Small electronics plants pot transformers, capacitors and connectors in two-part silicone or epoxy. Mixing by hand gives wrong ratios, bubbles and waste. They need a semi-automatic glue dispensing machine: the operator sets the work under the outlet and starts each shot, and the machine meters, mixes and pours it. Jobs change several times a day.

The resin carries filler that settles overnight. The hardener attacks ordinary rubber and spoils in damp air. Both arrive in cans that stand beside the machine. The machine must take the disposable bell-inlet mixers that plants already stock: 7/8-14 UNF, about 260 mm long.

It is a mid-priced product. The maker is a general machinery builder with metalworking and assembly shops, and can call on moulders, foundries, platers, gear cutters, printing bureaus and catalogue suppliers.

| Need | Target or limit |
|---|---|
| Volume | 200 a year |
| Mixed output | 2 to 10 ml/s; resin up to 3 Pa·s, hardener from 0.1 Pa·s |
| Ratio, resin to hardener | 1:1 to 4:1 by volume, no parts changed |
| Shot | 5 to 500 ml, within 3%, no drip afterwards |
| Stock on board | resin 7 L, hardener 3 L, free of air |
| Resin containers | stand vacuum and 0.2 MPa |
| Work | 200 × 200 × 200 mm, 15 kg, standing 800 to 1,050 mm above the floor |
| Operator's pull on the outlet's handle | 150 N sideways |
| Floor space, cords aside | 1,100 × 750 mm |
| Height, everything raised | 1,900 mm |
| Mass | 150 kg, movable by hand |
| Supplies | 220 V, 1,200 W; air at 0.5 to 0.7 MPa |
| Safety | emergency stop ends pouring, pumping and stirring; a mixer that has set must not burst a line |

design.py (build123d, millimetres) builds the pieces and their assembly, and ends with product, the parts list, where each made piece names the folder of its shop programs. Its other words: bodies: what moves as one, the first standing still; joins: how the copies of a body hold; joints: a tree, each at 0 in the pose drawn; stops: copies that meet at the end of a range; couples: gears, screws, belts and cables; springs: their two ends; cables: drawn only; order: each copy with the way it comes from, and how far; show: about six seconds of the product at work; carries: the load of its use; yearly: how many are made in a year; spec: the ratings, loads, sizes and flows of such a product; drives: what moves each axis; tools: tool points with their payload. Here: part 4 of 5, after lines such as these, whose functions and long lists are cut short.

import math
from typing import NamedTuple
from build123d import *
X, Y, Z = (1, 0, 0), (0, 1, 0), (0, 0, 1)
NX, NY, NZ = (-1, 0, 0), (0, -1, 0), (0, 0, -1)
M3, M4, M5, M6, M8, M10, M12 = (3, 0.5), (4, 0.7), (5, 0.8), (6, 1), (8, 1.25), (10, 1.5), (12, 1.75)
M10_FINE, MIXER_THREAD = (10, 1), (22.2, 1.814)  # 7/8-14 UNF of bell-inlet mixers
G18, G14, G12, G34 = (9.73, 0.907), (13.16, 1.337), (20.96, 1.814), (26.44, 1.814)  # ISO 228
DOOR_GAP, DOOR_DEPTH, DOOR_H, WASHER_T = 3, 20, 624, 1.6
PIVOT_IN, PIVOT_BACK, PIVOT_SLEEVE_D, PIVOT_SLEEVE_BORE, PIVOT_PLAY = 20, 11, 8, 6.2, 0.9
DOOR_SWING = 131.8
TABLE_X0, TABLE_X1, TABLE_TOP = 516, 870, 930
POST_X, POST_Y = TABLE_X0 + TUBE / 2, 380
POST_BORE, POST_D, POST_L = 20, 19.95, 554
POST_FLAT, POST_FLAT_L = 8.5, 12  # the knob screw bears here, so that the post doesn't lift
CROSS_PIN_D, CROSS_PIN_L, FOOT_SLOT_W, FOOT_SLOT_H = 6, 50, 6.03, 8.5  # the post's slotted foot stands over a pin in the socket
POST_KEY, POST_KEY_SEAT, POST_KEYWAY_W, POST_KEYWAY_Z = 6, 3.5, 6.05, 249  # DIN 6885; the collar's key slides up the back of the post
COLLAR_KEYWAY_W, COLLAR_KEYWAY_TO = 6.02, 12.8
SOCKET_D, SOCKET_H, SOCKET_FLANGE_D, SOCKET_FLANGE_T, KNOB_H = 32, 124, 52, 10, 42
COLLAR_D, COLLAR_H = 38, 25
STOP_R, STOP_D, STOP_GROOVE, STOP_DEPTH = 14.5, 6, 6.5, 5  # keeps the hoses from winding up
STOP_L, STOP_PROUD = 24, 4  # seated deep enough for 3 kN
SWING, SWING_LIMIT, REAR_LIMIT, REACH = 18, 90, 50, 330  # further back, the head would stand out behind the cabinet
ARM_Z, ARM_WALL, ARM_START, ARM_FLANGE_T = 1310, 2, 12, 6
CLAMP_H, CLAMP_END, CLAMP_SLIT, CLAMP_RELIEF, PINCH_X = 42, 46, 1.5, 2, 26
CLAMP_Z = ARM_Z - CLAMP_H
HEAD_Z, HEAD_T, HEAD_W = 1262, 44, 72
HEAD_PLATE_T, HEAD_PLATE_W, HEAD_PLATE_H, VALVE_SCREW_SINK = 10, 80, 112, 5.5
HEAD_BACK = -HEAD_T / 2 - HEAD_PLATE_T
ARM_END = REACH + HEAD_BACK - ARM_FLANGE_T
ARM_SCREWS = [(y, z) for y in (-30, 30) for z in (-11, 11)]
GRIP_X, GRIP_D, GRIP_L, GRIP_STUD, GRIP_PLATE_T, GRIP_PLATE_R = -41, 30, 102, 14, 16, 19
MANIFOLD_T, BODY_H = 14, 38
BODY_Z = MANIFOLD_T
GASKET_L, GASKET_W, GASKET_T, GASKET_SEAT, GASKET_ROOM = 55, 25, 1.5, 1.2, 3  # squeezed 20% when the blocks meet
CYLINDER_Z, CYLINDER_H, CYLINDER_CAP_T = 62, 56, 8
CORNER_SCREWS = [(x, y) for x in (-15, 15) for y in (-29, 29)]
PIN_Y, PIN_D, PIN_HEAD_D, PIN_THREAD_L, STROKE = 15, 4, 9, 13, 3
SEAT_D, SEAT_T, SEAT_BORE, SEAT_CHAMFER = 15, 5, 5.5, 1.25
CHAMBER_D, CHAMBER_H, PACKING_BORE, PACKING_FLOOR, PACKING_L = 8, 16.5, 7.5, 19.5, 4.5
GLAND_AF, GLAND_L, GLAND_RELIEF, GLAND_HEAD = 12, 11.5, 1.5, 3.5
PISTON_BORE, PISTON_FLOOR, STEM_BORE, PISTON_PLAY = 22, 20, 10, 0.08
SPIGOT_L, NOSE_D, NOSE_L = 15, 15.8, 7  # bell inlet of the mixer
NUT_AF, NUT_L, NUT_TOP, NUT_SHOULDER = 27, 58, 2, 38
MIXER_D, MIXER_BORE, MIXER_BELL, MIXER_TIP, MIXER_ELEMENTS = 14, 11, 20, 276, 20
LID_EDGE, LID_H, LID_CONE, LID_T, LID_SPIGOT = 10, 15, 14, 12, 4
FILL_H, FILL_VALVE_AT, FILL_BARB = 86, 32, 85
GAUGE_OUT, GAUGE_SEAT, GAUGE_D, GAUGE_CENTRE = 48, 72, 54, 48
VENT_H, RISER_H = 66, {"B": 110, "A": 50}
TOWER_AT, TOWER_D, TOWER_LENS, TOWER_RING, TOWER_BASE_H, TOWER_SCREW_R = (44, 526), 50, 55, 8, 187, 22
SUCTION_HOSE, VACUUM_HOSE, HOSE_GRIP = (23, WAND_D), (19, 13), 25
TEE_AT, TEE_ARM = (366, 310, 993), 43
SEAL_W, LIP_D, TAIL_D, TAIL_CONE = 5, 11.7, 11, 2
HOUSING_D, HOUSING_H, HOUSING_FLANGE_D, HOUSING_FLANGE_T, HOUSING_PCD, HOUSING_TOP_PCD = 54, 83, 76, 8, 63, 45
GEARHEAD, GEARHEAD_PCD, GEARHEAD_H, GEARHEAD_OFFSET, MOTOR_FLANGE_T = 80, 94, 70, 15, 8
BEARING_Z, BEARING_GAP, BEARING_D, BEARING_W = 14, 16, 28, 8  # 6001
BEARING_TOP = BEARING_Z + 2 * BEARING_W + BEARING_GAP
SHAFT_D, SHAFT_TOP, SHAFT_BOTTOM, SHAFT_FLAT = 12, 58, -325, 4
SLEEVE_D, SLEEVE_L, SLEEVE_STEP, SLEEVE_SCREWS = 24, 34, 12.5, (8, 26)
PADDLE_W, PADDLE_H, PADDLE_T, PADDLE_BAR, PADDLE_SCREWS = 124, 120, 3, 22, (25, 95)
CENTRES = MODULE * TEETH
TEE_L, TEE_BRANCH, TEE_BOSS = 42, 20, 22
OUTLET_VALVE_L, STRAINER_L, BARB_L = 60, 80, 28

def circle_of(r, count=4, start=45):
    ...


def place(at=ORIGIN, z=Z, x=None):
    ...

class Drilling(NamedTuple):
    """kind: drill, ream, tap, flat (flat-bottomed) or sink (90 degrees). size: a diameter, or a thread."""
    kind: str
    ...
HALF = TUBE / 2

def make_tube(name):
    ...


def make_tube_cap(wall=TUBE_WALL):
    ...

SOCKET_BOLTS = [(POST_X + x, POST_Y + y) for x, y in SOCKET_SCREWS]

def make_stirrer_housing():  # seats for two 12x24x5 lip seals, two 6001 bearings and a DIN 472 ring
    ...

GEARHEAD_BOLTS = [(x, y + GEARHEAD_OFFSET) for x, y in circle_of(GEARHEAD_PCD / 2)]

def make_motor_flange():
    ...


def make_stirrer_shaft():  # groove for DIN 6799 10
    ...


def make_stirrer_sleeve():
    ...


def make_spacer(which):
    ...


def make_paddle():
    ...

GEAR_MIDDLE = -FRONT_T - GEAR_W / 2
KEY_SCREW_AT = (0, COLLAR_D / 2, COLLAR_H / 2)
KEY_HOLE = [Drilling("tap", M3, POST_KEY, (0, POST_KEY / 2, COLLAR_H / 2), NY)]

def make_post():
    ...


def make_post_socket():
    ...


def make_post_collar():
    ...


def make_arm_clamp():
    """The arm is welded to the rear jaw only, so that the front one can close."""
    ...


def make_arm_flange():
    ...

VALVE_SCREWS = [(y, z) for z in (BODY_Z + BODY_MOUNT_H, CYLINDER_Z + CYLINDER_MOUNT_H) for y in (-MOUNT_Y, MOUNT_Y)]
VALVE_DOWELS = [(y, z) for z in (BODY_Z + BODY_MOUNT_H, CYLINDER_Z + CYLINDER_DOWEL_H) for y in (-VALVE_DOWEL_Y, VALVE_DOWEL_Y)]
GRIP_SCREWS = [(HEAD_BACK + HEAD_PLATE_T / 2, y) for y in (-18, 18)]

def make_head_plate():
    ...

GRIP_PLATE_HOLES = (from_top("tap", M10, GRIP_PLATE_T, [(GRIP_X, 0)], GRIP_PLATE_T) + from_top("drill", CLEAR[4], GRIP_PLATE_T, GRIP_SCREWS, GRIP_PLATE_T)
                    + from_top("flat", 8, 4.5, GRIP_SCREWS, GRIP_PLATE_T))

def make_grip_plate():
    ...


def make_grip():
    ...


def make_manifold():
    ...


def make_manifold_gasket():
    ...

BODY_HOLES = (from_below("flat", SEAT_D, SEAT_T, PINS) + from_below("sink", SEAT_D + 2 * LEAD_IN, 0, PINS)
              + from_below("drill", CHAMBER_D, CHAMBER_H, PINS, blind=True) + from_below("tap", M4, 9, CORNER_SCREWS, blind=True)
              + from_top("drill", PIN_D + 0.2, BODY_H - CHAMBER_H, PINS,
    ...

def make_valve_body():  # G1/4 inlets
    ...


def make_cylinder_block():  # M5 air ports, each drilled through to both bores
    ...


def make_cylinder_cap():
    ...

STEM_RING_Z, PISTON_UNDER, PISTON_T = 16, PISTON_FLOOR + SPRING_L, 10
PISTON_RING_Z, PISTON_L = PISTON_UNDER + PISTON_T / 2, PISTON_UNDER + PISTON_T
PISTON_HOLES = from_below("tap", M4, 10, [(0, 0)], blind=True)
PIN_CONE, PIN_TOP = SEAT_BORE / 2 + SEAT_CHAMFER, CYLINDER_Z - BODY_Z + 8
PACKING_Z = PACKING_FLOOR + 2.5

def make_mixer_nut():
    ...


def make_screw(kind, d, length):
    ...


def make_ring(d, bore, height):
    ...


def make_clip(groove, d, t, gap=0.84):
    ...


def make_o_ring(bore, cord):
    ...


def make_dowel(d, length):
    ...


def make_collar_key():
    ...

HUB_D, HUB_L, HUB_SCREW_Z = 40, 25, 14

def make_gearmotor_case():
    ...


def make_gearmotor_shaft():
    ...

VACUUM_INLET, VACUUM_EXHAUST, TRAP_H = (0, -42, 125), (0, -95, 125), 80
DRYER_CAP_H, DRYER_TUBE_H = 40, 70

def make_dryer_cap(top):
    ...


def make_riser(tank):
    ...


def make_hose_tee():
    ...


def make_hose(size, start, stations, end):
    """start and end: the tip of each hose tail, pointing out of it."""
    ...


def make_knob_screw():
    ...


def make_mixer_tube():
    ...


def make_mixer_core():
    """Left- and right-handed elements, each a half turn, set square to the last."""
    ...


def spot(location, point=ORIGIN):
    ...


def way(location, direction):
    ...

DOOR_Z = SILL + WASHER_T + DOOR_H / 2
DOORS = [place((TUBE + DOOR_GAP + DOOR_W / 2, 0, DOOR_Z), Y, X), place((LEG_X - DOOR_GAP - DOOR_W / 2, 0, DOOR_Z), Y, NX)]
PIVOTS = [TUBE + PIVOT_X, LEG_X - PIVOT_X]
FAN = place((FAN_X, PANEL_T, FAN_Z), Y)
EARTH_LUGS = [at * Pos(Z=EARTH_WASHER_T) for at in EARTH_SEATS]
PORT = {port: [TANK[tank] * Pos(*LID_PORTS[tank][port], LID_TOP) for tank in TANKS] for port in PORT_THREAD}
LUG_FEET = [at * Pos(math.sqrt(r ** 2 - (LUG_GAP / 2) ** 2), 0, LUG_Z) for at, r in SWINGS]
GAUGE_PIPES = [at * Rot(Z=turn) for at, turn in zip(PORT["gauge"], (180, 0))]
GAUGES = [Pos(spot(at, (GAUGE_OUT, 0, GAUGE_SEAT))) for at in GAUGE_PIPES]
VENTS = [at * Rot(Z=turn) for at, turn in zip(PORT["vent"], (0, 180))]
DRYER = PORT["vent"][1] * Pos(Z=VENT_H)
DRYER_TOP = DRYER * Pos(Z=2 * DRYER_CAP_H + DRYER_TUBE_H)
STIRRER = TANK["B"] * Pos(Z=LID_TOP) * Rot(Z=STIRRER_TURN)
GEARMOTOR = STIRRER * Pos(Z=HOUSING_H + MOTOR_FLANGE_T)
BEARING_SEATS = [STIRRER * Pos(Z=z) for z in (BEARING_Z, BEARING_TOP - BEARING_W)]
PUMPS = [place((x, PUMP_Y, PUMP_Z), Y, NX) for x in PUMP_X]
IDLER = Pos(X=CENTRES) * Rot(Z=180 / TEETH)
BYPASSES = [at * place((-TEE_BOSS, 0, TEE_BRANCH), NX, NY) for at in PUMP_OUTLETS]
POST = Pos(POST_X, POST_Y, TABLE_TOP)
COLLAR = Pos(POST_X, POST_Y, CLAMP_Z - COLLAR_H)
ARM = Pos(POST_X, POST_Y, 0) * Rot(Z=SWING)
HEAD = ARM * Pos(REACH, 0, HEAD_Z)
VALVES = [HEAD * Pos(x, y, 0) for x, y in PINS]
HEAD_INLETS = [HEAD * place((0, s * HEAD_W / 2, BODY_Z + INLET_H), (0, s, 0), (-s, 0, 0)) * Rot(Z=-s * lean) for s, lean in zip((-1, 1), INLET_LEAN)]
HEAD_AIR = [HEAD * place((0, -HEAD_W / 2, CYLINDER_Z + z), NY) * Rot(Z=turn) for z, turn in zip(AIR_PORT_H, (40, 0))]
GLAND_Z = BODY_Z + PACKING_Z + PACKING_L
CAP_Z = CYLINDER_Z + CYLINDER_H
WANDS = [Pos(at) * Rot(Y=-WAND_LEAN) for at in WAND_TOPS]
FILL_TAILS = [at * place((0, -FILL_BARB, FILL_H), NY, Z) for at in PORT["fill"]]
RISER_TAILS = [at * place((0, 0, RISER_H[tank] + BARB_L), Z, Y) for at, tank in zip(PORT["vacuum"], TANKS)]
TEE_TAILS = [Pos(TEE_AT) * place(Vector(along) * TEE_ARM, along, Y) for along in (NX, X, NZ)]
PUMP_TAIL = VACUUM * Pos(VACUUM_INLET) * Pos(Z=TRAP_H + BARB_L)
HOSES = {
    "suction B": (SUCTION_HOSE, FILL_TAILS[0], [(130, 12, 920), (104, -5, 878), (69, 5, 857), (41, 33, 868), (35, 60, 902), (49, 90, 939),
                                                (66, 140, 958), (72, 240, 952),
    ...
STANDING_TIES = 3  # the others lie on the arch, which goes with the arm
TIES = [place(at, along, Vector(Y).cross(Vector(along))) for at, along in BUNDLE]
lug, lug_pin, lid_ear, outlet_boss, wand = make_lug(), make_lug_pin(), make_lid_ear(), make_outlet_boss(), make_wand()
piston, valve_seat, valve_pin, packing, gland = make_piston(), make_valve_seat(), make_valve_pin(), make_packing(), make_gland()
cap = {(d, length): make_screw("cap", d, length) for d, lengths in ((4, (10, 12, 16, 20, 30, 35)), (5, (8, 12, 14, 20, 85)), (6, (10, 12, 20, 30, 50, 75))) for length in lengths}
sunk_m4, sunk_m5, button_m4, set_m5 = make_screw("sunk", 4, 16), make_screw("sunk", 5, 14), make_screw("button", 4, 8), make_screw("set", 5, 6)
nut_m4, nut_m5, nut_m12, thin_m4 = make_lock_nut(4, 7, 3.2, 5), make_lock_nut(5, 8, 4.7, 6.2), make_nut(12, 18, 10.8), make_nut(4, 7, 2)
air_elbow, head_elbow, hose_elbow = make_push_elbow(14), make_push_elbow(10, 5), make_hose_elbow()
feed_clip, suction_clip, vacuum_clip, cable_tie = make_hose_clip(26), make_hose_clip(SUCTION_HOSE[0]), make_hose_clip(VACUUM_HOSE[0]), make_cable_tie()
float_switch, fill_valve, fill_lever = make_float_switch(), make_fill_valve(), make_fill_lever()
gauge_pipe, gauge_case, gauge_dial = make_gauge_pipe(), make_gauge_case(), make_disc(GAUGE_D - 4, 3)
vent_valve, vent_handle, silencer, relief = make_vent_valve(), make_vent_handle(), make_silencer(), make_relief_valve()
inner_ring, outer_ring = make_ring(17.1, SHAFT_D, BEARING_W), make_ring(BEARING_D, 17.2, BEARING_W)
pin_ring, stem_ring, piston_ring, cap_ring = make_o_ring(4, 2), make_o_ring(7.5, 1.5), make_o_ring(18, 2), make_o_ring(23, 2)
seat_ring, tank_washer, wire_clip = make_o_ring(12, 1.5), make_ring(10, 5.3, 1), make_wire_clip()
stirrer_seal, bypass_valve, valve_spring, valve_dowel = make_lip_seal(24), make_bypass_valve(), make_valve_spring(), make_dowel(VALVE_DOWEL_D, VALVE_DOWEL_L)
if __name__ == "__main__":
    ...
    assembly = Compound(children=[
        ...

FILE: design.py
        *[at * Pos(Z=-LID_T) * float_switch for at in PORT["float"]],  # Float switch
        *[at * fill_valve for at in PORT["fill"]],  # Fill valve
        *[at * Pos(0, -FILL_VALVE_AT, FILL_H + 22) * Rot(Z=turn) * fill_lever for at, turn in zip(PORT["fill"], (-90, 180))],  # Fill lever
        *[at * gauge_pipe for at in GAUGE_PIPES],  # Gauge pipe

        *[at * gauge_case for at in GAUGES],  # Gauge
        *[at * place((0, 10, GAUGE_CENTRE), Y) * gauge_dial for at in GAUGES],  # Gauge dial
        *[at * vent_valve for at in VENTS],  # Vent valve
        *[at * vent_handle for at in VENTS],  # Vent handle
        *[at * silencer for at in (PORT["vent"][0] * Pos(Z=VENT_H), DRYER_TOP)],  # Breather
        DRYER * make_dryer_cap(top=False),  # Dryer foot-1
        DRYER * Pos(Z=DRYER_CAP_H) * make_ring(47, 8, DRYER_TUBE_H),  # Dryer cartridge-1
        DRYER_TOP * Rot(X=180) * make_dryer_cap(top=True),  # Dryer cap-1
        *[at * relief for at in PORT["relief"]],  # Relief valve
        PORT["vacuum"][0] * make_riser("B"),  # Vacuum riser B-1
        PORT["vacuum"][1] * make_riser("A"),  # Vacuum riser A-1
        Pos(TEE_AT) * make_hose_tee(),  # Vacuum tee-1
        *[at * wand for at in WANDS],  # Suction wand
        make_hose(*HOSES["suction B"]),  # Suction hose B-1
        make_hose(*HOSES["suction A"]),  # Suction hose A-1
        make_hose(*HOSES["vacuum B"]),  # Vacuum hose B-1
        make_hose(*HOSES["vacuum A"]),  # Vacuum hose A-1
        make_hose(*HOSES["vacuum line"]),  # Vacuum line-1
        *[at * Pos(Z=-18) * suction_clip for at in FILL_TAILS + WANDS],  # Suction hose clip
        *[at * Pos(Z=-18) * vacuum_clip for at in RISER_TAILS + TEE_TAILS + [PUMP_TAIL]],  # Vacuum hose clip
        *[at * cable_tie for at in TIES],  # Cable tie

        STIRRER * make_stirrer_housing(),  # Stirrer housing-1
        STIRRER * Pos(Z=-0.8) * make_o_ring(28, 2),  # Housing seal-1
        *[STIRRER * Pos(x, y, HOUSING_FLANGE_T) * cap[5, 14] for x, y in circle_of(HOUSING_PCD / 2)],  # Housing screw
        *[STIRRER * place((0, 0, SEAL_W), facing) * stirrer_seal for facing in (NZ, Z)],  # Stirrer seal
        *[at * inner_ring for at in BEARING_SEATS],  # Bearing inner ring
        *[at * outer_ring for at in BEARING_SEATS],  # Bearing outer ring
        STIRRER * Pos(Z=BEARING_Z + BEARING_W) * make_spacer("inner"),  # Inner spacer-1
        STIRRER * Pos(Z=BEARING_Z + BEARING_W) * make_spacer("outer"),  # Outer spacer-1
        STIRRER * Pos(Z=BEARING_TOP) * make_clip(25, 29.4, 1.2, 0.25),  # Bore circlip-1
        STIRRER * make_stirrer_shaft(),  # Stirrer shaft-1
        STIRRER * Pos(Z=BEARING_Z - 1.2) * make_clip(10, 20, 1.2),  # Shaft clip-1
        STIRRER * Pos(Z=BEARING_TOP) * make_stirrer_sleeve(),  # Stirrer sleeve-1
        *[STIRRER * place((flat + 6, 0, BEARING_TOP + z), X) * set_m5 for flat, z in zip((5.5, 4.5), SLEEVE_SCREWS)],  # Sleeve screw
        STIRRER * place((SHAFT_FLAT, 0, SHAFT_BOTTOM), X, Y) * make_paddle(),  # Paddle-1
        *[STIRRER * place((SHAFT_FLAT + PADDLE_T, 0, SHAFT_BOTTOM + z), X) * cap[5, 12] for z in PADDLE_SCREWS],  # Paddle screw
        STIRRER * Pos(Z=HOUSING_H) * make_motor_flange(),  # Motor flange-1
        *[GEARMOTOR * Pos(x, y) * sunk_m4 for x, y in circle_of(HOUSING_TOP_PCD / 2)],  # Flange screw
        GEARMOTOR * make_gearmotor_case(),  # Stirrer motor-1
        GEARMOTOR * make_gearmotor_shaft(),  # Stirrer motor shaft-1
        *[GEARMOTOR * Pos(x, y, GEARHEAD_H) * cap[5, 85] for x, y in GEARHEAD_BOLTS],  # Gearhead bolt
        *[GEARMOTOR * place((x, y, -MOTOR_FLANGE_T), NZ) * nut_m5 for x, y in GEARHEAD_BOLTS],  # Gearhead nut

        POST * make_post_socket(),  # Post socket-1
        *[Pos(x, y, TABLE_TOP + SOCKET_FLANGE_T) * cap[5, 20] for x, y in SOCKET_BOLTS],  # Socket screw
        POST * place((-CROSS_PIN_L / 2, 0, SOCKET_FLANGE_T / 2), X) * make_dowel(CROSS_PIN_D, CROSS_PIN_L),  # Socket pin-1
        POST * make_post(),  # Post-1
        POST * place((POST_FLAT, 0, KNOB_H), X) * make_knob_screw(),  # Knob screw-1
        COLLAR * make_post_collar(),  # Post collar-1
        COLLAR * Pos(Y=COLLAR_KEYWAY_TO - POST_KEY / 2) * make_collar_key(),  # Collar key-1
        COLLAR * place(KEY_SCREW_AT, Y) * make_screw("sunk", 3, 10),  # Key screw-1
        COLLAR * place((POST_D / 2 + 12, 0, COLLAR_H / 2), X) * cap[6, 12],  # Collar screw-1
        COLLAR * Pos(-STOP_R, 0, COLLAR_H + STOP_PROUD - STOP_L) * make_dowel(STOP_D, STOP_L),  # Stop pin-1
        ARM * Pos(Z=CLAMP_Z) * make_arm_clamp(),  # Arm clamp-1
        ARM * place((PINCH_X, 6 - HALF, CLAMP_Z + CLAMP_H / 2), NY) * cap[6, 30],  # Pinch screw-1
        ARM * Pos(ARM_START, 0, ARM_Z + HALF) * make_tube("arm"),  # Arm-1
        ARM * place((ARM_START, 0, ARM_Z + HALF), X) * make_tube_cap(ARM_WALL),  # Arm cap-1
        ARM * place((ARM_END, 0, ARM_Z + HALF), X) * make_arm_flange(),  # Arm flange-1
        *[ARM * place((ARM_END, y, ARM_Z + HALF + z), NX) * cap[5, 14] for y, z in ARM_SCREWS],  # Arm screw
        HEAD * place((HEAD_BACK, 0, 0), X) * make_head_plate(),  # Head plate-1
        *[HEAD * place((HEAD_BACK + VALVE_SCREW_SINK, y, z), NX) * cap[5, 12] for y, z in VALVE_SCREWS],  # Valve screw
        *[HEAD * place((HEAD_BACK, y, z), X) * valve_dowel for y, z in VALVE_DOWELS],  # Valve dowel
        HEAD * Pos(Z=HEAD_PLATE_H) * make_grip_plate(),  # Grip plate-1
        *[HEAD * Pos(x, y, HEAD_PLATE_H + GRIP_PLATE_T - 4.5) * cap[4, 20] for x, y in GRIP_SCREWS],  # Grip plate screw
        HEAD * Pos(GRIP_X, 0, HEAD_PLATE_H + GRIP_PLATE_T) * make_grip(),  # Grip-1
        HEAD * make_manifold(),  # Manifold-1
        HEAD * Pos(Z=MANIFOLD_T - (GASKET_SEAT + GASKET_T) / 2) * make_manifold_gasket(),  # Manifold gasket-1
        *[HEAD * place((x, y, 4.5), NZ) * cap[4, 16] for x, y in CORNER_SCREWS],  # Manifold screw
        HEAD * Pos(Z=BODY_Z) * make_valve_body(),  # Valve body-1
        *[at * Pos(Z=BODY_Z) * valve_seat for at in VALVES],  # Valve seat
        *[at * Pos(Z=BODY_Z + SEAT_T / 2) * seat_ring for at in VALVES],  # Seat seal
        *[at * Pos(Z=BODY_Z) * valve_pin for at in VALVES],  # Valve pin
        *[at * Pos(Z=BODY_Z + (PACKING_FLOOR + PACKING_Z) / 2) * pin_ring for at in VALVES],  # Pin seal
        *[at * Pos(Z=BODY_Z + PACKING_Z) * packing for at in VALVES],  # Pin packing
        *[at * Pos(Z=GLAND_Z) * gland for at in VALVES],  # Packing gland
        *[at * Pos(Z=CYLINDER_Z - 2) * thin_m4 for at in VALVES],  # Pin lock nut
        HEAD * Pos(Z=CYLINDER_Z) * make_cylinder_block(),  # Cylinder block-1
        *[at * Pos(Z=CYLINDER_Z + PISTON_FLOOR) * valve_spring for at in VALVES],  # Valve spring
        *[at * Pos(Z=CYLINDER_Z) * piston for at in VALVES],  # Piston
        *[at * Pos(Z=CYLINDER_Z + STEM_RING_Z) * stem_ring for at in VALVES],  # Stem seal
        *[at * Pos(Z=CYLINDER_Z + PISTON_RING_Z) * piston_ring for at in VALVES],  # Piston seal
        *[at * Pos(Z=CAP_Z - 0.8) * cap_ring for at in VALVES],  # Cap seal
        HEAD * Pos(Z=CAP_Z) * make_cylinder_cap(),  # Cylinder cap-1
        *[HEAD * Pos(x, y, CAP_Z + CYLINDER_CAP_T - 4.5) * cap[4, 12] for x, y in CORNER_SCREWS],  # Cap screw
        *[at * hose_elbow for at in HEAD_INLETS],  # Hose elbow
        *[at * head_elbow for at in HEAD_AIR],  # Head air elbow
        HEAD * make_mixer_tube(),  # Mixer tube-1
        HEAD * make_mixer_core(),  # Mixer elements-1
        HEAD * Pos(Z=-NUT_TOP) * make_mixer_nut(),  # Mixer nut-1
    ])


# ---------------------------------------------------------------- product

GREY, BLUE = "#c6ccd2 paint", "#3c7cec paint"
STEEL, SHEET, STAINLESS, FREE_STAINLESS, ALUMINIUM = "mild steel S235", "steel DC01", "stainless steel 304", "stainless steel 303", "aluminium 6061-T6"
PUMP_STEEL = "case-hardening steel 16MnCr5"
WETTED_RUBBER = "rubber EPDM"  # bears amine hardeners; the seals in oiled air are NBR
BLACK, PALE, BRASS, STEEL_LOOK, WIRE_HOSE = "black plastic", "#b9bcc0 plastic", "brass", "stainless steel", "#8c8694 plastic"


def made(material, finish, *names, **more):
    return {name: {"folder": name.lower().replace(" ", "_"), "material": material, "finish": finish, **more} for name in names}


def standard(size, *names, **more):
    return {name: {"bought": size, **more} for name in names}


def unit(size, finish, material, grams, *threads, **more):
    return {"bought": size, "finish": finish, "material": material, "grams": grams, **({"threads": list(threads)} if threads else {}), **more}


def thread(male, size, z0, z1, at=(0, 0)):
    return {"male": male, "d": size[0], "pitch": size[1], "from": [*at, z0], "to": [*at, z1]}


def stub(size, length=10):
    return thread(True, size, 0, -length)


def tapped(holes):
    return [{"male": False, "d": h.d, "pitch": h.size[1], "from": list(h.at),
             "to": [p + h.depth * v for p, v in zip(h.at, h.along)]} for h in holes if h.kind == "tap"]


def n(name, *numbers):
    return [f"{name}-{k}" for k in numbers or (1,)]


def upto(name, count, first=1):
    return n(name, *range(first, first + count))


def join(kind, copies, others):
    return [[a, b, kind] for a in copies for b in others]


def pair(kind, copies, others):
    return [[a, b, kind] for a, b in zip(copies, others)]


def put(copies, source=Z, travel=100, **more):
    return {"put": [copies] if isinstance(copies, str) else copies, "from": list(source), "travel": travel, **more}


def lead(copies, *moves, **more):
    """moves: from the place outward."""
    return {"put": [copies] if isinstance(copies, str) else copies, "path": [list(move) for move in moves], **more}


def group(name, steps, source=Z, travel=100, **more):
    return [{"group": name, "steps": steps}, put("@" + name, source, travel, **more)]


def back(direction):
    return tuple(-v for v in direction)


AIR_UNIT = "air service unit G1/4: slide valve, filter-regulator, gauge, lubricator, push-in elbows"
TOWER_LIGHT, FAN_UNIT, CASTER = "LED tower light 50 mm, three colours, 24 V 3 W", "axial fan with brushless motor, 110 x 110 x 25, 24 V 4 W", "swivel caster 50 mm, plate 60 x 60"
STEPPER, GEARMOTOR_UNIT = "stepper motor NEMA 34, 8.5 N m, 48 V 6 A", "induction gear motor 80 mm, 220 V 25 W, 30:1, with capacitor and thermal protector"
COUPLING, DRYER_UNIT, FOOT = "jaw coupling D40 L66, keyed bores 11 and 14", "silica gel breather dryer G1/4", "levelling foot M12, 52 mm pad"
FILL_UNIT, VENT_UNIT = "angle ball valve G1/2 with 16 mm hose tail", "mini ball valve G1/4"
GAUGE_UNIT, MIXER = "vacuum and pressure gauge 54 mm, G1/4", "static mixer 11 mm, 20 elements, bell inlet"
HUB_THREAD, = tapped([Drilling("tap", M5, (HUB_D - TAIL_D) / 2, (-HUB_D / 2, 0, HUB_SCREW_Z), X)])

pieces = {
    **made(STEEL, GREY, "Corner post", "Table leg", "Front end post", "Rear end post", "Door sill", "Door lintel", "Rear rail", "Cross rail",
           "Deck rail",
           "Bay rail", "End rail", "Table rail", "Post rail", "Brace", "Tube cap", "Foot plug", "Caster plate", "Backing plate",
           "Stop plate"),
    **made(SHEET, GREY, "Floor", "Deck", "Table top", "Left wall", "Rear wall", "Partition", "Front side", "Rear side", "Hood", "Control pan",
           "Air recess"),
    **made(SHEET, BLUE, "Door", "End cover"),
    **made(STEEL, BLUE, "Arm", "Arm cap", "Arm flange", "Arm clamp"),
    **made("galvanised steel DX51D", "zinc steel", "Electrical plate"),
    **made("FR4", "green plastic", "Output board"),
    **made(STEEL, "zinc steel", "Pump base"),
    **made(STAINLESS, STEEL_LOOK, "Drip tray", "Tank B shell", "Tank A shell", "Tank B bottom", "Tank A bottom", "Tank B rim", "Tank A rim",
           "Tank B collar", "Tank A collar",
           "Tank B lid", "Tank A lid", "Outlet boss", "Lug", "Lid ear", "Suction wand", "Stirrer shaft", "Paddle", "Motor flange"),
    **made(FREE_STAINLESS, STEEL_LOOK, "Lug pin", "Stirrer housing", "Stirrer sleeve", "Inner spacer", "Outer spacer", "Post socket", "Post collar"),
    **made(PUMP_STEEL, "steel", "Pump front plate", "Pump centre plate", "Pump port plate", "Pump gear", "Drive shaft", "Idler shaft"),
    **made("spring steel", "steel", "Valve spring"),
    **made("hardened shaft steel", "chrome", "Post"),
    **made(ALUMINIUM, "aluminium", "Pump bracket", "Solenoid plate", "Head plate", "Cylinder block", "Cylinder cap"),
    **made(ALUMINIUM, "aluminium", "Grip plate", threads=tapped(GRIP_PLATE_HOLES)),
    **made(ALUMINIUM, "aluminium", "Valve body", threads=tapped(BODY_HOLES)),
    **made(FREE_STAINLESS, STEEL_LOOK, "Grip", threads=[thread(True, M10, -3, -GRIP_STUD)]),
    **made(FREE_STAINLESS, STEEL_LOOK, "Manifold", threads=[thread(True, MIXER_THREAD, -4, -SPIGOT_L)]),
    **made(FREE_STAINLESS, STEEL_LOOK, "Mixer nut", threads=[thread(False, MIXER_THREAD, 0, -SPIGOT_L)]),
    **made(FREE_STAINLESS, STEEL_LOOK, "Piston", threads=tapped(PISTON_HOLES)),
    **made(FREE_STAINLESS, STEEL_LOOK, "Valve pin", threads=[thread(True, M4, PIN_TOP, PIN_TOP - PIN_THREAD_L)]),
    **made("brass C360", BRASS, "Packing gland", threads=[thread(True, M10_FINE, 0, GLAND_L - GLAND_RELIEF)]),
    **made("brass C360", BRASS, "Pivot sleeve"),
    **made("PTFE", "white plastic", "Valve seat", "Pin packing"),
    **made(WETTED_RUBBER, "black rubber", "Manifold gasket"),

    **standard("TAPPING 4.2x9.5", "Cover screw", "Catch screw", "Air switch screw"), **standard("TAPPING 4.2x19", "Solenoid plate screw"),
    **standard("ISO4762 M4x10", "Tower screw"), **standard("ISO4762 M4x12", "Cap screw"), **standard("ISO4762 M4x16", "Manifold screw"),
    **standard("ISO4762 M4x20", "Grip plate screw"), **standard("ISO4762 M4x30", "Solenoid screw"), **standard("ISO4762 M4x35", "Fan screw"),
    **standard("ISO4762 M5x8", "Tank screw"), **standard("ISO4762 M5x12", "Paddle screw", "Valve screw"),
    **standard("ISO4762 M5x14", "Arm screw", "Housing screw"),
    **standard("ISO4762 M5x20", "Socket screw"),
    **standard("ISO4762 M5x85", "Gearhead bolt"),
    **standard("ISO4762 M6x10", "Caster screw", "Plate screw"), **standard("ISO4762 M6x12", "Top pivot", "Vacuum pump screw", "Base bolt", "Collar screw"),
    **standard("ISO4762 M6x20", "Motor screw"), **standard("ISO4762 M6x30", "Pinch screw"), **standard("ISO4762 M6x50", "Pump screw"),
    **standard("ISO4762 M6x75", "Pump bolt"), **standard("ISO10642 M4x16", "Flange screw"), **standard("ISO10642 M5x14", "Base screw"),
    **standard("ISO7380 M4x8", "Air unit screw"), **standard("ISO7045 M3x6", "Board screw"), **standard("ISO7045 M4x6", "Rail screw"),
    **standard("ISO7045 M4x8", "Driver screw", "Earth screw"), **standard("STUD M4x10", "Earth stud"), **standard("ISO7089 M5", "Tank washer"),
    **standard("ISO7380 M6x50", "Bottom pivot"), **standard("ISO4026 M5x12", "Hub screw"),
    **standard("ISO4026 M5x6", "Sleeve screw"), **standard("ISO10511 M4", "Fan nut", "Earth nut"), **standard("ISO7040 M5", "Gearhead nut"),
    **standard("ISO4032 M12", "Foot nut"), **standard("ISO4035 M4", "Pin lock nut"), **standard("NYLON M8", "Pivot washer"),
    **standard("CLINCH M6", "Pivot nut", "Floor nut"), **standard("CLINCH M4", "Air unit nut", "Plate nut"),
    **standard("STANDOFF M6x12", "Plate standoff"),
    **standard("STANDOFF M3x12", "Board standoff"), **standard("ISO2338 6x50", "Pump dowel", "Socket pin"), **standard("ISO2338 4x16", "Valve dowel"),
    **standard("DIN6799 6", "Lug clip"), **standard("DIN6799 10", "Shaft clip"),
    **standard("BEARING 6001", "Bearing inner ring", "Bearing outer ring"),
    **standard("ORING 200x4", "Lid seal B", material=WETTED_RUBBER), **standard("ORING 129x4", "Lid seal A", material=WETTED_RUBBER),
    **standard("ORING 28x2", "Housing seal", material=WETTED_RUBBER), **standard("ORING 4x2", "Pin seal", material=WETTED_RUBBER),
    **standard("ORING 12x1.5", "Seat seal", material=WETTED_RUBBER), **standard("ORING 7.5x1.5", "Stem seal", material="rubber NBR"),
    **standard("ORING 18x2", "Piston seal", material="rubber NBR"), **standard("ORING 23x2", "Cap seal", material="rubber NBR"),

    "Foot pad": unit(FOOT, "black rubber", "rubber", 55),
    "Foot stud": unit(FOOT, "zinc steel", "steel", 90, thread(True, M12, 36, 90)),
    "Caster fork": unit(CASTER, "zinc steel", "steel", 230),
    "Caster wheel": unit(CASTER, "#30343c plastic", "PA6", 50),
    "Door pull": unit("snap-in recessed pull 98 x 40", "chrome", "ABS", 22),
    "Door catch": unit("magnetic door catch, 40 N", "white plastic", "ABS", 18),
    "Deck grommet": unit("grommet for a 42 mm hole, 2 mm sheet", "black rubber", "rubber", 5),
    "Partition grommet": unit("grommet for a 42 mm hole, 1.5 mm sheet", "black rubber", "rubber", 5),
    "Tube grommet": unit("grommet for a 16 mm hole, 1.5 mm sheet", "black rubber", "rubber", 1),
    "Coupling guard": unit("plug for 100 mm square tube", BLACK, "LDPE", 35),
    "Fan frame": unit(FAN_UNIT, BLACK, "PBT-GF30", 110),
    "Fan rotor": unit(FAN_UNIT, BLACK, "PBT-GF30", 45),
    "Fan guard": unit("wire finger guard for a 110 mm fan", "chrome", "steel", 26),
    "Inner fan guard": unit("fine wire finger guard for a 110 mm fan", "chrome", "steel", 30),
    "Signal socket": unit("GX16 panel socket with keyed plug, 2 poles", "chrome", "zinc", 28, thread(True, (16, 1), 0, -12)),
    "Stirrer socket": unit("panel socket M16 with keyed plug, 3 poles and earth, 250 V 5 A", BLACK, "PA6", 22, thread(True, (16, 1), 0, -12)),
    "Float socket": unit("GX16 panel socket with keyed plug, 3 poles", "chrome", "zinc", 28, thread(True, (16, 1), 0, -12)),
    "Mains gland": unit("cable gland M16x1.5 for 9 mm cord", BLACK, "PA6", 10, thread(True, (16, 1.5), 0, -8)),
    "Gland nut": unit("lock nut M16x1.5", BLACK, "PA6", 1, thread(False, (16, 1.5), 0, 5)),
    "Panel nut": unit("lock nut M16x1", "chrome", "brass", 3, thread(False, (16, 1), 0, 3)),
    "Mode switch": unit("toggle switch 12 mm, 24 V 3 A", "chrome", "steel", 22, thread(True, (12, 0.75), 0, 10)),
    "Mode switch nut": unit("lock nut M12x0.75", "chrome", "brass", 2, thread(False, (12, 0.75), 0, 3)),
    "Touch screen": unit("touch screen 7 inch, 24 V 6 W, clip-in", "#26282c plastic", "PC-ABS", 600),
    "Emergency stop": unit("emergency stop button 22 mm, latching, 2 NC, 24 V 6 A", "#d01c1c plastic", "PA6", 60, thread(True, (22, 1), 0, -14)),
    "Start button": unit("push button 22 mm, green, 24 V 6 A", "#1c9a48 plastic", "PA6", 35, thread(True, (22, 1), 0, -14)),
    "Reset button": unit("push button 22 mm, blue, 24 V 6 A", "#1c58d0 plastic", "PA6", 35, thread(True, (22, 1), 0, -14)),
    "Main switch": unit("rotary main switch 22 mm, 2 poles, 250 V 20 A", BLACK, "PA6", 90, thread(True, (22, 1), 0, -14)),
    "Button nut": unit("lock nut M22x1", BLACK, "PA6", 2, thread(False, (22, 1), 0, 5)),
    "Air unit": unit(AIR_UNIT, "#3a3fb4 paint", "aluminium", 270),
    "Air unit bracket": unit(AIR_UNIT, "aluminium", "steel", 80),
    "Air inlet nipple": unit(AIR_UNIT, "chrome", "brass", 50),
    "Air outlet nipple": unit(AIR_UNIT, "chrome", "brass", 15),
    "Regulator knob": unit(AIR_UNIT, BLACK, "acetal", 25),
    "Oil dome": unit(AIR_UNIT, BLACK, "PC", 3),
    "Air bowl": unit(AIR_UNIT, "clear", "PC", 15),
    "Oil bowl": unit(AIR_UNIT, "clear", "PC", 12),
    "Air gauge": unit(AIR_UNIT, "white plastic", "PC", 3),
    "Slide valve": unit(AIR_UNIT, "#1478e0 paint", "aluminium", 22),
    "Air elbow": unit(AIR_UNIT, BLACK, "PBT-GF30", 10),
    "Air switch": unit("air pressure switch, opens under 0.4 MPa, 24 V 1 A, in line for 8 mm tube", BLACK, "PBT-GF30", 60),
    "Air check valve": unit("in-line check valve for 8 mm tube, with plug-in stem", BLACK, "PBT-GF30", 10),
    "Solenoid valve": unit("5/2 solenoid valve G1/4, spring return, 24 V 3 W, with push-in fittings", "#2a2c34 paint", "aluminium", 220),
    "Tower base": unit(TOWER_LIGHT, PALE, "ABS", 160, *[thread(False, M4, 0, 9.5, at) for at in circle_of(TOWER_SCREW_R, 3, 0)]),
    "Green lamp": unit(TOWER_LIGHT, "#0c6a48 plastic", "PC", 35),
    "Amber lamp": unit(TOWER_LIGHT, "#e09a10 plastic", "PC", 35),
    "Red lamp": unit(TOWER_LIGHT, "#d23c14 plastic", "PC", 35),
    "Tower ring": unit(TOWER_LIGHT, PALE, "ABS", 12),
    "Pedal": unit("foot switch 24 V 3 A", BLACK, "ABS", 200),
    "Hand switch": unit("pendant push button 24 V 3 A", BLACK, "ABS", 45),
    "Mains plug": unit("mains plug 250 V 10 A, earthed", BLACK, "PVC", 50),
    "DIN rail": unit("DIN rail 35 x 7.5, 380 long", "zinc steel", "steel", 135),
    "Circuit breaker": unit("circuit breaker 2 poles, 230 V C10, with 30 mA residual trip", "white plastic", "PA6", 220),
    "Contactor": unit("contactor 230 V 12 A, coil 24 V", "#44484e plastic", "PA6", 340),
    "Safety relay": unit("safety relay 24 V 2 W, two channels", "#e8c018 plastic", "PA6", 190),
    "PLC": unit("PLC 24 V 8 W, 14 inputs, 10 outputs with 2 pulse trains", PALE, "PC-ABS", 450),
    "Motor relay": unit("relay on socket 230 V 10 A, coil 24 V", "#d88a28 plastic", "PC", 85),
    "Control supply": unit("power supply 230 V to 24 V 2.5 A, DIN rail", "#2c5cb0 plastic", "PC-ABS", 330),
    "Drive supply": unit("power supply 230 V to 48 V 10 A, DIN rail", "aluminium", "aluminium", 1500),
    "Terminal strip": unit("terminal strip 12 ways, 250 V 20 A, with earth blocks", "#8c9096 plastic", "PA6", 260),
    "Stepper driver": unit("stepper driver 48 V 7.2 A peak", "#1e2024 paint", "aluminium", 520),
    "Earth lug": unit("ring terminal M4", BRASS, "copper", 1.2),
    "Cable clip": unit("self-adhesive cable clip for 3 mm wire", "white plastic", "PA6", 1),
    "Vacuum pump": unit("rotary vane vacuum pump 1 L/s, 220 V 150 W, with thermal protector", "#5a6470 paint", "aluminium", 6000,
                        thread(False, G14, VACUUM_INLET[2], VACUUM_INLET[2] - 12, VACUUM_INLET[:2])),
    "Vacuum trap": unit("inlet trap with float, G1/4, 13 mm hose tail", "clear", "PC", 70, stub(G14)),
    "Earth lock washer": unit("toothed lock washer DIN 6798 M4", "zinc steel", "spring steel", 0.14),
    "Stop pin": unit("hardened dowel pin ISO 8734 6x24", "steel", "bearing steel 100Cr6", 5.3),
    "Collar key": unit("parallel key 6x6x25 with a tapped hole M3", "steel", "steel", 7, *tapped(KEY_HOLE)),
    **standard("ISO10642 M3x10", "Key screw"),
    "Gear key": unit("parallel key DIN 6885 A 4x4x10", "steel", "steel", 1),
    "Coupling key": unit("parallel key DIN 6885 A 4x4x18", "steel", "steel", 2),
    "Pump seal": unit("pressure lip seal 12x22x5 EPDM", "black rubber", WETTED_RUBBER, 3),
    "Pump hub": unit(COUPLING, "aluminium", "aluminium", 90, HUB_THREAD),
    "Coupling spider": unit(COUPLING, "#c82820 plastic", "TPU", 12),
    "Motor hub": unit(COUPLING, "aluminium", "aluminium", 88, HUB_THREAD),
    "Stepper motor": unit(STEPPER, "#1a1a1c paint", "steel", 2500),
    "Stepper rotor": unit(STEPPER, "steel", "steel", 1300),
    "Inlet elbow": unit("swivel hose elbow G1/2 x 19 with a union for 8 mm tube", STEEL_LOOK, STAINLESS, 140, stub(G12)),
    "Outlet tee": unit("swivel tee G1/4 with hose union and side port", STEEL_LOOK, STAINLESS, 105, stub(G14), thread(False, G14, TEE_L, TEE_L - 11),
                       *tapped([Drilling("tap", G14, 11, (-TEE_BOSS, 0, TEE_BRANCH), X)])),
    "Pressure switch": unit("pressure switch G1/4, 2.6 MPa, 24 V 1 A", STEEL_LOOK, STAINLESS, 80, stub(G14)),
    "Bypass valve": unit("angle relief valve G1/4, 2.8 MPa, with a union for 8 mm tube", STEEL_LOOK, STAINLESS, 130, stub(G14)),
    "Feed hose": unit("wire-reinforced hose 19 x 26", WIRE_HOSE, "TPU", 50, tube=26),
    "Feed hose clip": unit("worm-drive hose clip 20-32", STEEL_LOOK, STAINLESS, 16),
    "Suction hose clip": unit("worm-drive hose clip 16-27", STEEL_LOOK, STAINLESS, 12),
    "Vacuum hose clip": unit("worm-drive hose clip 12-22", STEEL_LOOK, STAINLESS, 11),
    "Suction hose B": unit("wire-reinforced hose 16 x 23", WIRE_HOSE, "TPU", 290, tube=SUCTION_HOSE[0]),
    "Suction hose A": unit("wire-reinforced hose 16 x 23", WIRE_HOSE, "TPU", 240, tube=SUCTION_HOSE[0]),
    "Vacuum hose B": unit("wire-reinforced hose 13 x 19", WIRE_HOSE, "TPU", 45, tube=VACUUM_HOSE[0]),
    "Vacuum hose A": unit("wire-reinforced hose 13 x 19", WIRE_HOSE, "TPU", 45, tube=VACUUM_HOSE[0]),
    "Vacuum line": unit("wire-reinforced hose 13 x 19", WIRE_HOSE, "TPU", 165, tube=VACUUM_HOSE[0]),
    "Cable tie": unit("cable tie 3.6 x 100", "white plastic", "PA6", 0.3, flexible=True),
    "Eye bolt": unit("swing bolt DIN 444 M8x70", STEEL_LOOK, STAINLESS, 38, thread(True, M8, 40, 70)),
    "Ring nut": unit("ring nut M8, 40 mm ring", STEEL_LOOK, STAINLESS, 50, thread(False, M8, 0, 10)),
    "Outlet valve": unit("ball valve G3/4", STEEL_LOOK, STAINLESS, 330, thread(True, G34, 0, 14),
                         thread(False, G34, -OUTLET_VALVE_L, 15 - OUTLET_VALVE_L)),
    "Strainer": unit("Y strainer G3/4 with 19 mm hose tail", STEEL_LOOK, STAINLESS, 340, thread(True, G34, 0, 13)),
    "Float switch": unit("float switch G1/8 x 280 with two floats, high and low, 24 V 0.5 A", STEEL_LOOK, STAINLESS, 85, thread(True, G18, 0, LID_T)),
    "Fill valve": unit(FILL_UNIT, "#b4b09c paint", "brass", 400, stub(G12)),
    "Fill lever": unit(FILL_UNIT, "#1c20c0 plastic", "steel", 30),
    "Gauge pipe": unit("offset gauge connector G1/4", BRASS, "brass", 130, stub(G14),
                       thread(False, G14, GAUGE_SEAT, GAUGE_SEAT - 11, (GAUGE_OUT, 0))),
    "Gauge": unit(GAUGE_UNIT, "#383a48 paint", "steel", 95, stub(G14)),
    "Gauge dial": unit(GAUGE_UNIT, "white plastic", "acrylic", 7),
    "Vent valve": unit(VENT_UNIT, BRASS, "brass", 85, stub(G14), thread(False, G14, VENT_H, VENT_H - 11)),
    "Vent handle": unit(VENT_UNIT, "#109078 plastic", "PA6", 3),
    "Breather": unit("sintered breather G1/4", BRASS, "brass", 14, stub(G14, 8)),
    "Dryer foot": unit(DRYER_UNIT, "#1460d8 plastic", "PP", 28, stub(G14, 9)),
    "Dryer cartridge": unit(DRYER_UNIT, "#3c2488 plastic", "PC", 120),
    "Dryer cap": unit(DRYER_UNIT, "#1460d8 plastic", "PP", 26, thread(False, G14, 0, 9)),
    "Relief valve": unit("relief valve G1/4, 0.2 MPa", "blackened steel", STAINLESS, 90, stub(G14)),
    "Vacuum riser B": unit("check valve G1/4 with 13 mm hose tail, long", STEEL_LOOK, STAINLESS, 170, stub(G14)),
    "Vacuum riser A": unit("check valve G1/4 with 13 mm hose tail", STEEL_LOOK, STAINLESS, 95, stub(G14)),
    "Vacuum tee": unit("hose tee 13 mm", BRASS, "brass", 90),
    "Stirrer seal": unit("pressure lip seal 12x24x5 EPDM", "black rubber", WETTED_RUBBER, 4),
    "Bore circlip": unit("circlip DIN 472 28", "blackened steel", "spring steel", 2, flexible=True),
    "Stirrer motor": unit(GEARMOTOR_UNIT, "#8e908e paint", "aluminium", 2300),
    "Stirrer motor shaft": unit(GEARMOTOR_UNIT, "steel", "steel", 110),
    "Knob screw": unit("knob screw M6x16", BLACK, "steel", 12, thread(True, M6, 0, 16)),
    "Hose elbow": unit("hose elbow G1/4 with swivel nut and ferrule", "#b8b080 paint", "steel", 75, stub(G14, 9)),
    "Head air elbow": unit("push-in elbow M5 for 6 mm tube", BLACK, "PBT-GF30", 4, stub(M5, 4)),
    "Mixer tube": unit(MIXER, "clear", "PP", 15),
    "Mixer elements": unit(MIXER, "#d8d83c plastic", "acetal", 5),
}

ALONG_ARM, ACROSS_ARM = way(ARM, X), way(ARM, Y)
STIRRER_X = way(STIRRER, X)
RADIAL = [way(at, X) for at in LUG_FEET]
TANGENT = [way(at, Y) for at in LUG_FEET]
ARM_WELDMENT = ["Arm clamp-1", "Arm-1", "Arm cap-1", "Arm flange-1"]
AIR_PARTS = ["Air unit-1", "Air unit bracket-1", "Air inlet nipple-1", "Air outlet nipple-1", "Regulator knob-1", "Oil dome-1", "Air bowl-1",
             "Oil bowl-1", "Air gauge-1", "Slide valve-1", *upto("Air elbow", 2)]
TOWER_PARTS = ["Tower base-1", "Green lamp-1", "Amber lamp-1", "Red lamp-1", *upto("Tower ring", 3)]
RAIL_DEVICES = [["Circuit breaker-1", "Contactor-1", "Safety relay-1", "PLC-1", "Drive supply-1"],
                ["Control supply-1", *upto("Motor relay", 2), "Terminal strip-1"]]
PUMP_NAMES = {1: "B", 2: "A"}
# Each hose with what it is pushed onto, and the clips there
HOSE_RUNS = {
    "Suction hose B-1": (["Fill valve-1", "Suction wand-1"], n("Suction hose clip", 1, 3)),
    "Suction hose A-1": (["Fill valve-2", "Suction wand-2"], n("Suction hose clip", 2, 4)),
    "Vacuum hose B-1": (["Vacuum riser B-1", "Vacuum tee-1"], n("Vacuum hose clip", 1, 3)),
    "Vacuum hose A-1": (["Vacuum riser A-1", "Vacuum tee-1"], n("Vacuum hose clip", 2, 4)),
    "Vacuum line-1": (["Vacuum tee-1", "Vacuum trap-1"], n("Vacuum hose clip", 5, 6)),
    **{f"Feed hose-{k}": ([f"Inlet elbow-{k}", f"Strainer-{k}"], upto("Feed hose clip", 2, 2 * k - 1)) for k in PUMP_NAMES},
}

bodies = {
    "frame": ["Deck-1"],
    "collar": ["Post collar-1", "Collar key-1", "Key screw-1", "Collar screw-1", "Stop pin-1"],
    "arm": [*ARM_WELDMENT, "Pinch screw-1", *upto("Arm screw", 4), "Head plate-1", *upto("Valve screw", 4), *upto("Valve dowel", 4), "Grip plate-1",
            *upto("Grip plate screw", 2), "Grip-1",
            "Manifold-1", "Manifold gasket-1", *upto("Manifold screw", 4), "Valve body-1", "Cylinder block-1", "Cylinder cap-1",
            *upto("Cap screw", 4),
            *[c for name in ("Valve seat", "Seat seal", "Pin seal", "Pin packing", "Packing gland", "Valve spring", "Cap seal", "Hose elbow",
                             "Head air elbow") for c in upto(name, 2)],
            "Mixer tube-1", "Mixer elements-1", "Mixer nut-1", *upto("Cable tie", len(TIES))[STANDING_TIES:]],
    **{f"pin {tank}": [f"{name}-{k}" for name in ("Piston", "Valve pin", "Pin lock nut", "Stem seal", "Piston seal")] for k,
       tank in PUMP_NAMES.items()},
    **{f"rotor {tank}": [f"Pump gear-{2 * k - 1}", f"Gear key-{2 * k - 1}", *upto("Hub screw", 2, 2 * k - 1),
                         *[f"{name}-{k}" for name in ("Drive shaft", "Coupling key", "Pump hub", "Coupling spider", "Motor hub",
                                                      "Stepper rotor")]] for k, tank in PUMP_NAMES.items()},
    **{f"idler {tank}": [f"Pump gear-{2 * k}", f"Gear key-{2 * k}", f"Idler shaft-{k}"] for k, tank in PUMP_NAMES.items()},
    "agitator": ["Stirrer shaft-1", "Shaft clip-1", "Stirrer sleeve-1", *upto("Sleeve screw", 2), "Inner spacer-1", *upto("Bearing inner ring", 2),
                 "Paddle-1",
                 *upto("Paddle screw", 2), "Stirrer motor shaft-1"],
    "impeller": ["Fan rotor-1"],
    **{f"{side} leaf": [f"Door-{k}", f"Door pull-{k}", *upto("Pivot nut", 2, 2 * k - 1), f"Top pivot-{k}", f"Bottom pivot-{k}", f"Pivot sleeve-{k}",
                       *[f"Earth {name}-{k + 3}" for name in ("stud", "lock washer", "lug", "nut")]] for k, side in ((1, "left"), (2, "right"))},
}

# Frame and panels are MIG welded, the panels by stitches; tanks and lids are TIG welded.
# Screws in paddle, sleeve, hubs, casters, pumps and door pivots are set with thread locker, and pipe threads with sealant; neither is listed
joins = [
    *join("weld", upto("Corner post", 2), ["Cross rail-1", "Deck rail-1"]),
    *join("weld", ["Door sill-1", "Door lintel-1"], ["Corner post-1", "Table leg-1"]),
    *join("weld", upto("Rear rail", 2), ["Corner post-2", "Table leg-2"]),
    *join("weld", n("Cross rail", 2, 3), ["Door sill-1", "Rear rail-1"]),
    *join("weld", ["Deck rail-2"], ["Door lintel-1", "Rear rail-2"]),
    *join("weld", n("Cross rail", 4, 5), upto("Table leg", 2)),
    *pair("weld", upto("Bay rail", 2), upto("Table leg", 2)),
    *pair("weld", upto("Bay rail", 2), ["Front end post-1", "Rear end post-1"]),

    *join("weld", upto("End rail", 2), ["Front end post-1", "Rear end post-1"]),
    *pair("weld", upto("Table rail", 2), upto("Table leg", 2)),
    *join("weld", upto("Table rail", 2), ["Post rail-1", "Cross rail-6", "Table top-1"]),
    *join("weld", ["Table top-1"], ["Post rail-1", "Cross rail-6"]),
    *pair("weld", upto("Brace", 2), upto("Table leg", 2)),
    *pair("weld", upto("Brace", 2), upto("Table rail", 2)),
    *pair("weld", upto("Tube cap", 4), n("Table rail", 1, 1, 2, 2)),
    *pair("weld", upto("Foot plug", 4), [*upto("Corner post", 2), "Front end post-1", "Rear end post-1"]),
    *pair("weld", upto("Caster plate", 4), ["Door sill-1", "Rear rail-1", *upto("Bay rail", 2)]),
    *pair("weld", upto("Caster plate", 4), [*n("Cross rail", 1, 1), *n("End rail", 1, 1)]),
    *join("weld", ["Floor-1"], [*upto("Cross rail", 4), "End rail-1"]),
    *join("weld", ["Deck-1"], ["Door lintel-1", "Rear rail-2", *upto("Deck rail", 2), "Cross rail-5", "Hood-1"]),
    *join("weld", ["Left wall-1"], [*upto("Corner post", 2), "Cross rail-1", "Deck rail-1"]),
    *join("weld", ["Rear wall-1"], ["Corner post-2", "Table leg-2", *upto("Rear rail", 2)]),
    *join("weld", ["Partition-1"], [*upto("Table leg", 2), "Cross rail-5"]),
    *join("weld", ["Front side-1"], ["Bay rail-1", "Front end post-1", "Hood-1", "Air recess-1"]),
    *join("weld", ["Rear side-1"], ["Bay rail-2", "Rear end post-1", "Hood-1"]),
    ["Control pan-1", "Hood-1", "weld"],
    ["Backing plate-1", "Post rail-1", "weld"],
    *join("weld", ["Stop plate-1"], ["Table leg-1", "Table rail-1"]),
    *join("weld", ["Arm-1"], ["Arm clamp-1", "Arm cap-1", "Arm flange-1"]),
    *[j for k, tank in PUMP_NAMES.items() for j in (
        *join("weld", [f"Tank {tank} shell-1"], [f"Tank {tank} bottom-1", f"Tank {tank} rim-1", f"Tank {tank} collar-1"]),
        *join("weld", upto("Lug", 8, 8 * k - 7), [f"Tank {tank} {name}-1" for name in ("shell", "collar", "rim")]),
        [f"Outlet boss-{k}", f"Tank {tank} bottom-1", "weld"],
        *join("weld", [f"Tank {tank} lid-1"], upto("Lid ear", 4, 4 * k - 3)),
        *join("press", [f"Pump front plate-{k}"], [*upto("Pump dowel", 2, 2 * k - 1), *upto("Pump seal", 2, 2 * k - 1)]))],
    *[j for hose, (tails, clips) in HOSE_RUNS.items() for j in join("press", [hose], tails) + join("clamp", [hose], clips)],
    *pair("press", upto("Pivot nut", 4), n("Door", 1, 1, 2, 2)),
    *pair("snap", upto("Door pull", 2), upto("Door", 2)),
    *join("press", upto("Floor nut", 12), ["Floor-1"]),
    *join("press", upto("Air unit nut", 2), ["Air recess-1"]),
    *join("press", upto("Plate standoff", 4), ["Partition-1"]),
    *join("press", upto("Board standoff", 4) + upto("Plate nut", 10), ["Electrical plate-1"]),
    *pair("press", upto("Earth stud", 5), ["Electrical plate-1", "Partition-1", "End cover-1", *upto("Door", 2)]),
    *pair("glue", upto("Cable clip", 2), ["Corner post-1", "Table leg-1"]),
    *join("snap", upto("Deck grommet", 2), ["Deck-1"]),
    *join("snap", upto("Partition grommet", 2), ["Partition-1"]),
    *pair("snap", upto("Tube grommet", 3), ["Air recess-1", "Rear wall-1", "Hood-1"]),
    ["Air check valve-1", "Air switch-1", "press"],
    *pair("press", upto("Coupling guard", 4), n("Pump bracket", 1, 1, 2, 2)),
    ["Touch screen-1", "Control pan-1", "snap"],
    *[j for k, row in enumerate(RAIL_DEVICES) for j in join("snap", row, [f"DIN rail-{k + 1}"])],
    *join("press", upto("Stirrer seal", 2), ["Stirrer housing-1"]),
    *join("press", ["Stirrer shaft-1"], upto("Bearing inner ring", 2)),
    ["Bore circlip-1", "Stirrer housing-1", "snap"],
    *pair("press", ["Stop pin-1", "Socket pin-1"], ["Post collar-1", "Post socket-1"]),
    *join("press", upto("Valve dowel", 4), ["Head plate-1"]),
    ["Drip tray-1", "Floor-1", "rests"],
    ["Hand switch-1", "Hood-1", "rests"],
]

TIP_CLEARANCE, POST_LEFT = HEAD_Z - MIXER_TIP - TABLE_TOP, TABLE_TOP + POST_L - ARM_Z
joints = [
    {"name": "height", "type": "slide", "on": "frame", "moves": "collar", "at": spot(COLLAR), "axis": Z, "range": [-TIP_CLEARANCE, POST_LEFT],
     "comes_out": True,
     "holds_by": ["Collar screw-1", "Post-1"]},
    {"name": "swing", "type": "hinge", "on": "collar", "moves": "arm", "at": (POST_X, POST_Y, CLAMP_Z), "axis": Z,
     "range": [-SWING_LIMIT - SWING, REAR_LIMIT - SWING],
     "holds_by": ["Arm clamp-1", "Post-1"], "lifts_off": True},
    *[j for (k, tank), pump, valve in zip(PUMP_NAMES.items(), PUMPS, VALVES) for j in (
        {"name": f"valve {tank}", "type": "slide", "on": "arm", "moves": f"pin {tank}", "at": spot(valve, (0, 0, CYLINDER_Z)), "axis": NZ,
         "range": [0, STROKE]},
        {"name": f"pump {tank}", "type": "hinge", "on": "frame", "moves": f"rotor {tank}", "at": spot(pump, (0, 0, GEAR_MIDDLE)), "axis": Y},
        {"name": f"idler gear {tank}", "type": "hinge", "on": "frame", "moves": f"idler {tank}", "at": spot(pump, (CENTRES, 0, GEAR_MIDDLE)),
         "axis": Y})],
    {"name": "stirrer", "type": "hinge", "on": "frame", "moves": "agitator", "at": spot(BEARING_SEATS[0]), "axis": Z},
    {"name": "fan", "type": "hinge", "on": "frame", "moves": "impeller", "at": spot(FAN, (0, 0, 12)), "axis": Y},
    # A magnet holds each door shut; open, it stays where the hand leaves it
    *[{"name": f"{side} door", "type": "hinge", "on": "frame", "moves": f"{side} leaf", "at": (x, PIVOT_BACK, DOOR_Z), "axis": axis,
       "range": [0, DOOR_SWING], "holds_by": "hand"}
      for side, x, axis in zip(("left", "right"), PIVOTS, (NZ, Z))],
]

stops = [
    # The collar is set with the arm in hand; the table under the mixer ends its travel, though it is no real stop
    {"joint": "height", "at": -TIP_CLEARANCE, "between": ["Mixer tube-1", "Table top-1"]},
    *[{"joint": "swing", "at": limit - SWING, "between": ["Arm clamp-1", "Stop pin-1"]} for limit in (-SWING_LIMIT, REAR_LIMIT)],
    *[stop for k, tank in PUMP_NAMES.items() for stop in ({"joint": f"valve {tank}", "at": 0, "between": [f"Valve pin-{k}", f"Valve seat-{k}"]},
                                                          {"joint": f"valve {tank}", "at": STROKE, "between": [f"Piston-{k}", "Cylinder block-1"]})],
    *[stop for k, side, post in ((1, "left", "Corner post-1"), (2, "right", "Table leg-1")) for stop in (
        {"joint": f"{side} door", "at": 0, "between": [f"Door-{k}", f"Door catch-{k}"]},
        {"joint": f"{side} door", "at": DOOR_SWING, "between": [f"Door-{k}", post]})],
]

# Each pump gives 3 cm3 a turn: 1 to 10 ml/s from 20 to 200 rpm, against 2.5 MPa with 1.2 N m before friction.
# Its switch stops it at 2.6 MPa, and its bypass valve opens at 2.8. Each piston closes with 150 N of air and 80 N of spring, and opens with 190 N against 110.
drives = [
    *[{"joint": f"pump {tank}", "by": [f"Stepper motor-{k}", f"Stepper rotor-{k}"], "rated": 4, "peak": 8.5, "speed": 1200} for k,
      tank in PUMP_NAMES.items()],
    *[{"joint": f"valve {tank}", "by": ["Cylinder block-1", f"Piston-{k}"], "rated": 150, "peak": 190, "speed": 60} for k,
      tank in PUMP_NAMES.items()],
    {"joint": "stirrer", "by": ["Stirrer motor-1", "Stirrer motor shaft-1"], "rated": 4, "peak": 5, "speed": 270},
    {"joint": "fan", "by": ["Fan frame-1", "Fan rotor-1"], "rated": 0.008, "peak": 0.015, "speed": 13200},
]


def pump_steps(k):
    drive, idler = 2 * k - 1, 2 * k
    turned_x = way(PUMPS[k - 1] * IDLER, X)
    return [
        put(f"Pump front plate-{k}"), put(upto("Pump dowel", 2, drive), NY, 60), *[put(seal, Y, 20) for seal in upto("Pump seal", 2, drive)],
        *group(f"drive gear {k}", [put(f"Drive shaft-{k}"), put(f"Gear key-{drive}", NX, 10), put(f"Pump gear-{drive}", NY, 40)], NY, 95),
        *group(f"idler gear {k}", [put(f"Idler shaft-{k}"), put(f"Gear key-{idler}", turned_x, 10), put(f"Pump gear-{idler}", NY, 40)], NY, 50),
        put(f"Pump centre plate-{k}", NY, 40), put(f"Pump port plate-{k}", NY, 40), put(upto("Pump screw", 2, drive), NY, 60),
        put(f"Coupling key-{k}", NX, 10)]


def pump_drive_steps(k):
    return [
        put(f"Pump bracket-{k}"), put(f"Pump base-{k}", NZ, 20), put(upto("Base screw", 4, 4 * k - 3), NZ, 20),
        *group(f"pump {k}", pump_steps(k), NY, 70), put(upto("Pump bolt", 4, 4 * k - 3), NY, 80),
        put([f"Pump hub-{k}", f"Coupling spider-{k}", f"Motor hub-{k}"], Y, 100), put([f"Stepper motor-{k}", f"Stepper rotor-{k}"], Y, 60),
        put(upto("Motor screw", 4, 4 * k - 3), Y, 30), put(upto("Hub screw", 2, 2 * k - 1), X, 60),
        put(f"Coupling guard-{2 * k - 1}", X, 15), put(f"Coupling guard-{2 * k}", NX, 15), put(f"Inlet elbow-{k}", NY, 30),
        put(f"Outlet tee-{k}", NY, 50), put(f"Pressure switch-{k}", NY, 20), put(f"Bypass valve-{k}", way(BYPASSES[k - 1], Z), 20)]


def tank_steps(k, tank):
    bolts = range(4 * k - 4, 4 * k)
    return [
        put(f"Tank {tank} shell-1"), put(f"Tank {tank} collar-1", Z, 90), put(f"Tank {tank} bottom-1", NZ, 40), put(f"Outlet boss-{k}", NZ, 20),
        *[put(f"Lug-{2 * b + side}", RADIAL[b], 30) for b in bolts for side in (1, 2)], put(f"Tank {tank} rim-1", Z, 20),
        *[step for b in bolts for step in (put(f"Eye bolt-{b + 1}", RADIAL[b], 30), put(f"Lug pin-{b + 1}", back(TANGENT[b]), 25),
                                           put(f"Lug clip-{b + 1}", RADIAL[b], 15))],
        put(f"Outlet valve-{k}", NZ, 30), put(f"Strainer-{k}", NZ, 50)]


STIRRER_STEPS = [
    put("Stirrer housing-1"), put("Stirrer seal-2", NZ, 20), put("Stirrer seal-1", NZ, 20),
    *group("stirrer spindle", [put("Stirrer shaft-1"), put("Shaft clip-1", back(STIRRER_X), 20),
                               put(["Bearing inner ring-1", "Bearing outer ring-1"], Z, 60),
                               put(["Inner spacer-1", "Outer spacer-1"], Z, 60), put(["Bearing inner ring-2", "Bearing outer ring-2"], Z, 40)], Z,
           430),
    put("Bore circlip-1", Z, 50), put("Stirrer sleeve-1", Z, 50), put("Sleeve screw-1", STIRRER_X, 30)]


def earth_steps(k):
    return [put(f"Earth {name}-{k}", way(EARTH_LUGS[k - 1], Z), 12) for name in ("lock washer", "lug", "nut")]


def from_under_deck(*copies):
    return lead(list(copies), (0, 0, -330), (70, 0, 0), (0, -400, 0))


def lid_steps(k, tank):
    stirrer = [
        put("Housing seal-1", Z, 10), *group("stirrer", STIRRER_STEPS, Z, 350), put(upto("Housing screw", 4), Z, 100), put("Motor flange-1", Z, 20),
        put(upto("Flange screw", 4), Z, 25), put(["Stirrer motor-1", "Stirrer motor shaft-1"], Z, 50), put(upto("Gearhead bolt", 4), Z, 160),
        *[lead(f"Gearhead nut-{b + 1}", (0, 0, -10), way(STIRRER, (3 * x, 3 * y, 0))) for b, (x, y) in enumerate(GEARHEAD_BOLTS)],
        put("Sleeve screw-2", STIRRER_X, 30), put("Paddle-1", STIRRER_X, 20), put(upto("Paddle screw", 2), STIRRER_X, 20)]
    dryer = [put(["Dryer foot-1", "Dryer cartridge-1", "Dryer cap-1"], Z, 30)]
    return [
        put(f"Tank {tank} lid-1"), *[put(f"Lid ear-{b + 1}", RADIAL[b], 30) for b in range(4 * k - 4, 4 * k)], put(f"Float switch-{k}", NZ, 30),
        put(f"Gauge pipe-{k}", Z, 20), put([f"Fill valve-{k}", f"Fill lever-{k}"], Z, 15), put([f"Vent valve-{k}", f"Vent handle-{k}"], Z, 15),
        put(f"Relief valve-{k}", Z, 15), put(f"Vacuum riser {tank}-1", Z, 15), put([f"Gauge-{k}", f"Gauge dial-{k}"], Z, 30),
        *(stirrer if tank == "B" else dryer), put(f"Breather-{k}", Z, 9)]


def door_steps(k):
    """The door is hooked into the lintel, swung in, and pinned from under the sill."""
    steps = [put(f"Door-{k}"), put(f"Pivot nut-{2 * k - 1}", Z, 10), put(f"Pivot nut-{2 * k}", NZ, 10), put(f"Top pivot-{k}", NZ, 20),
             put(f"Earth stud-{k + 3}", way(DOORS[k - 1], NX), 15), *earth_steps(k + 3), put(f"Door pull-{k}", NY, 25)]
    tilt = {"at": (0, DOOR_DEPTH, DOOR_Z + DOOR_H / 2), "axis": NX, "angle": 3}
    return [{"group": f"door {k}", "steps": steps}, lead(f"@door {k}", (0, -0.4, -8), (0, -80, 0), turn=tilt),
            put(f"Pivot sleeve-{k}", NZ, 45), put(f"Bottom pivot-{k}", NZ, 52)]
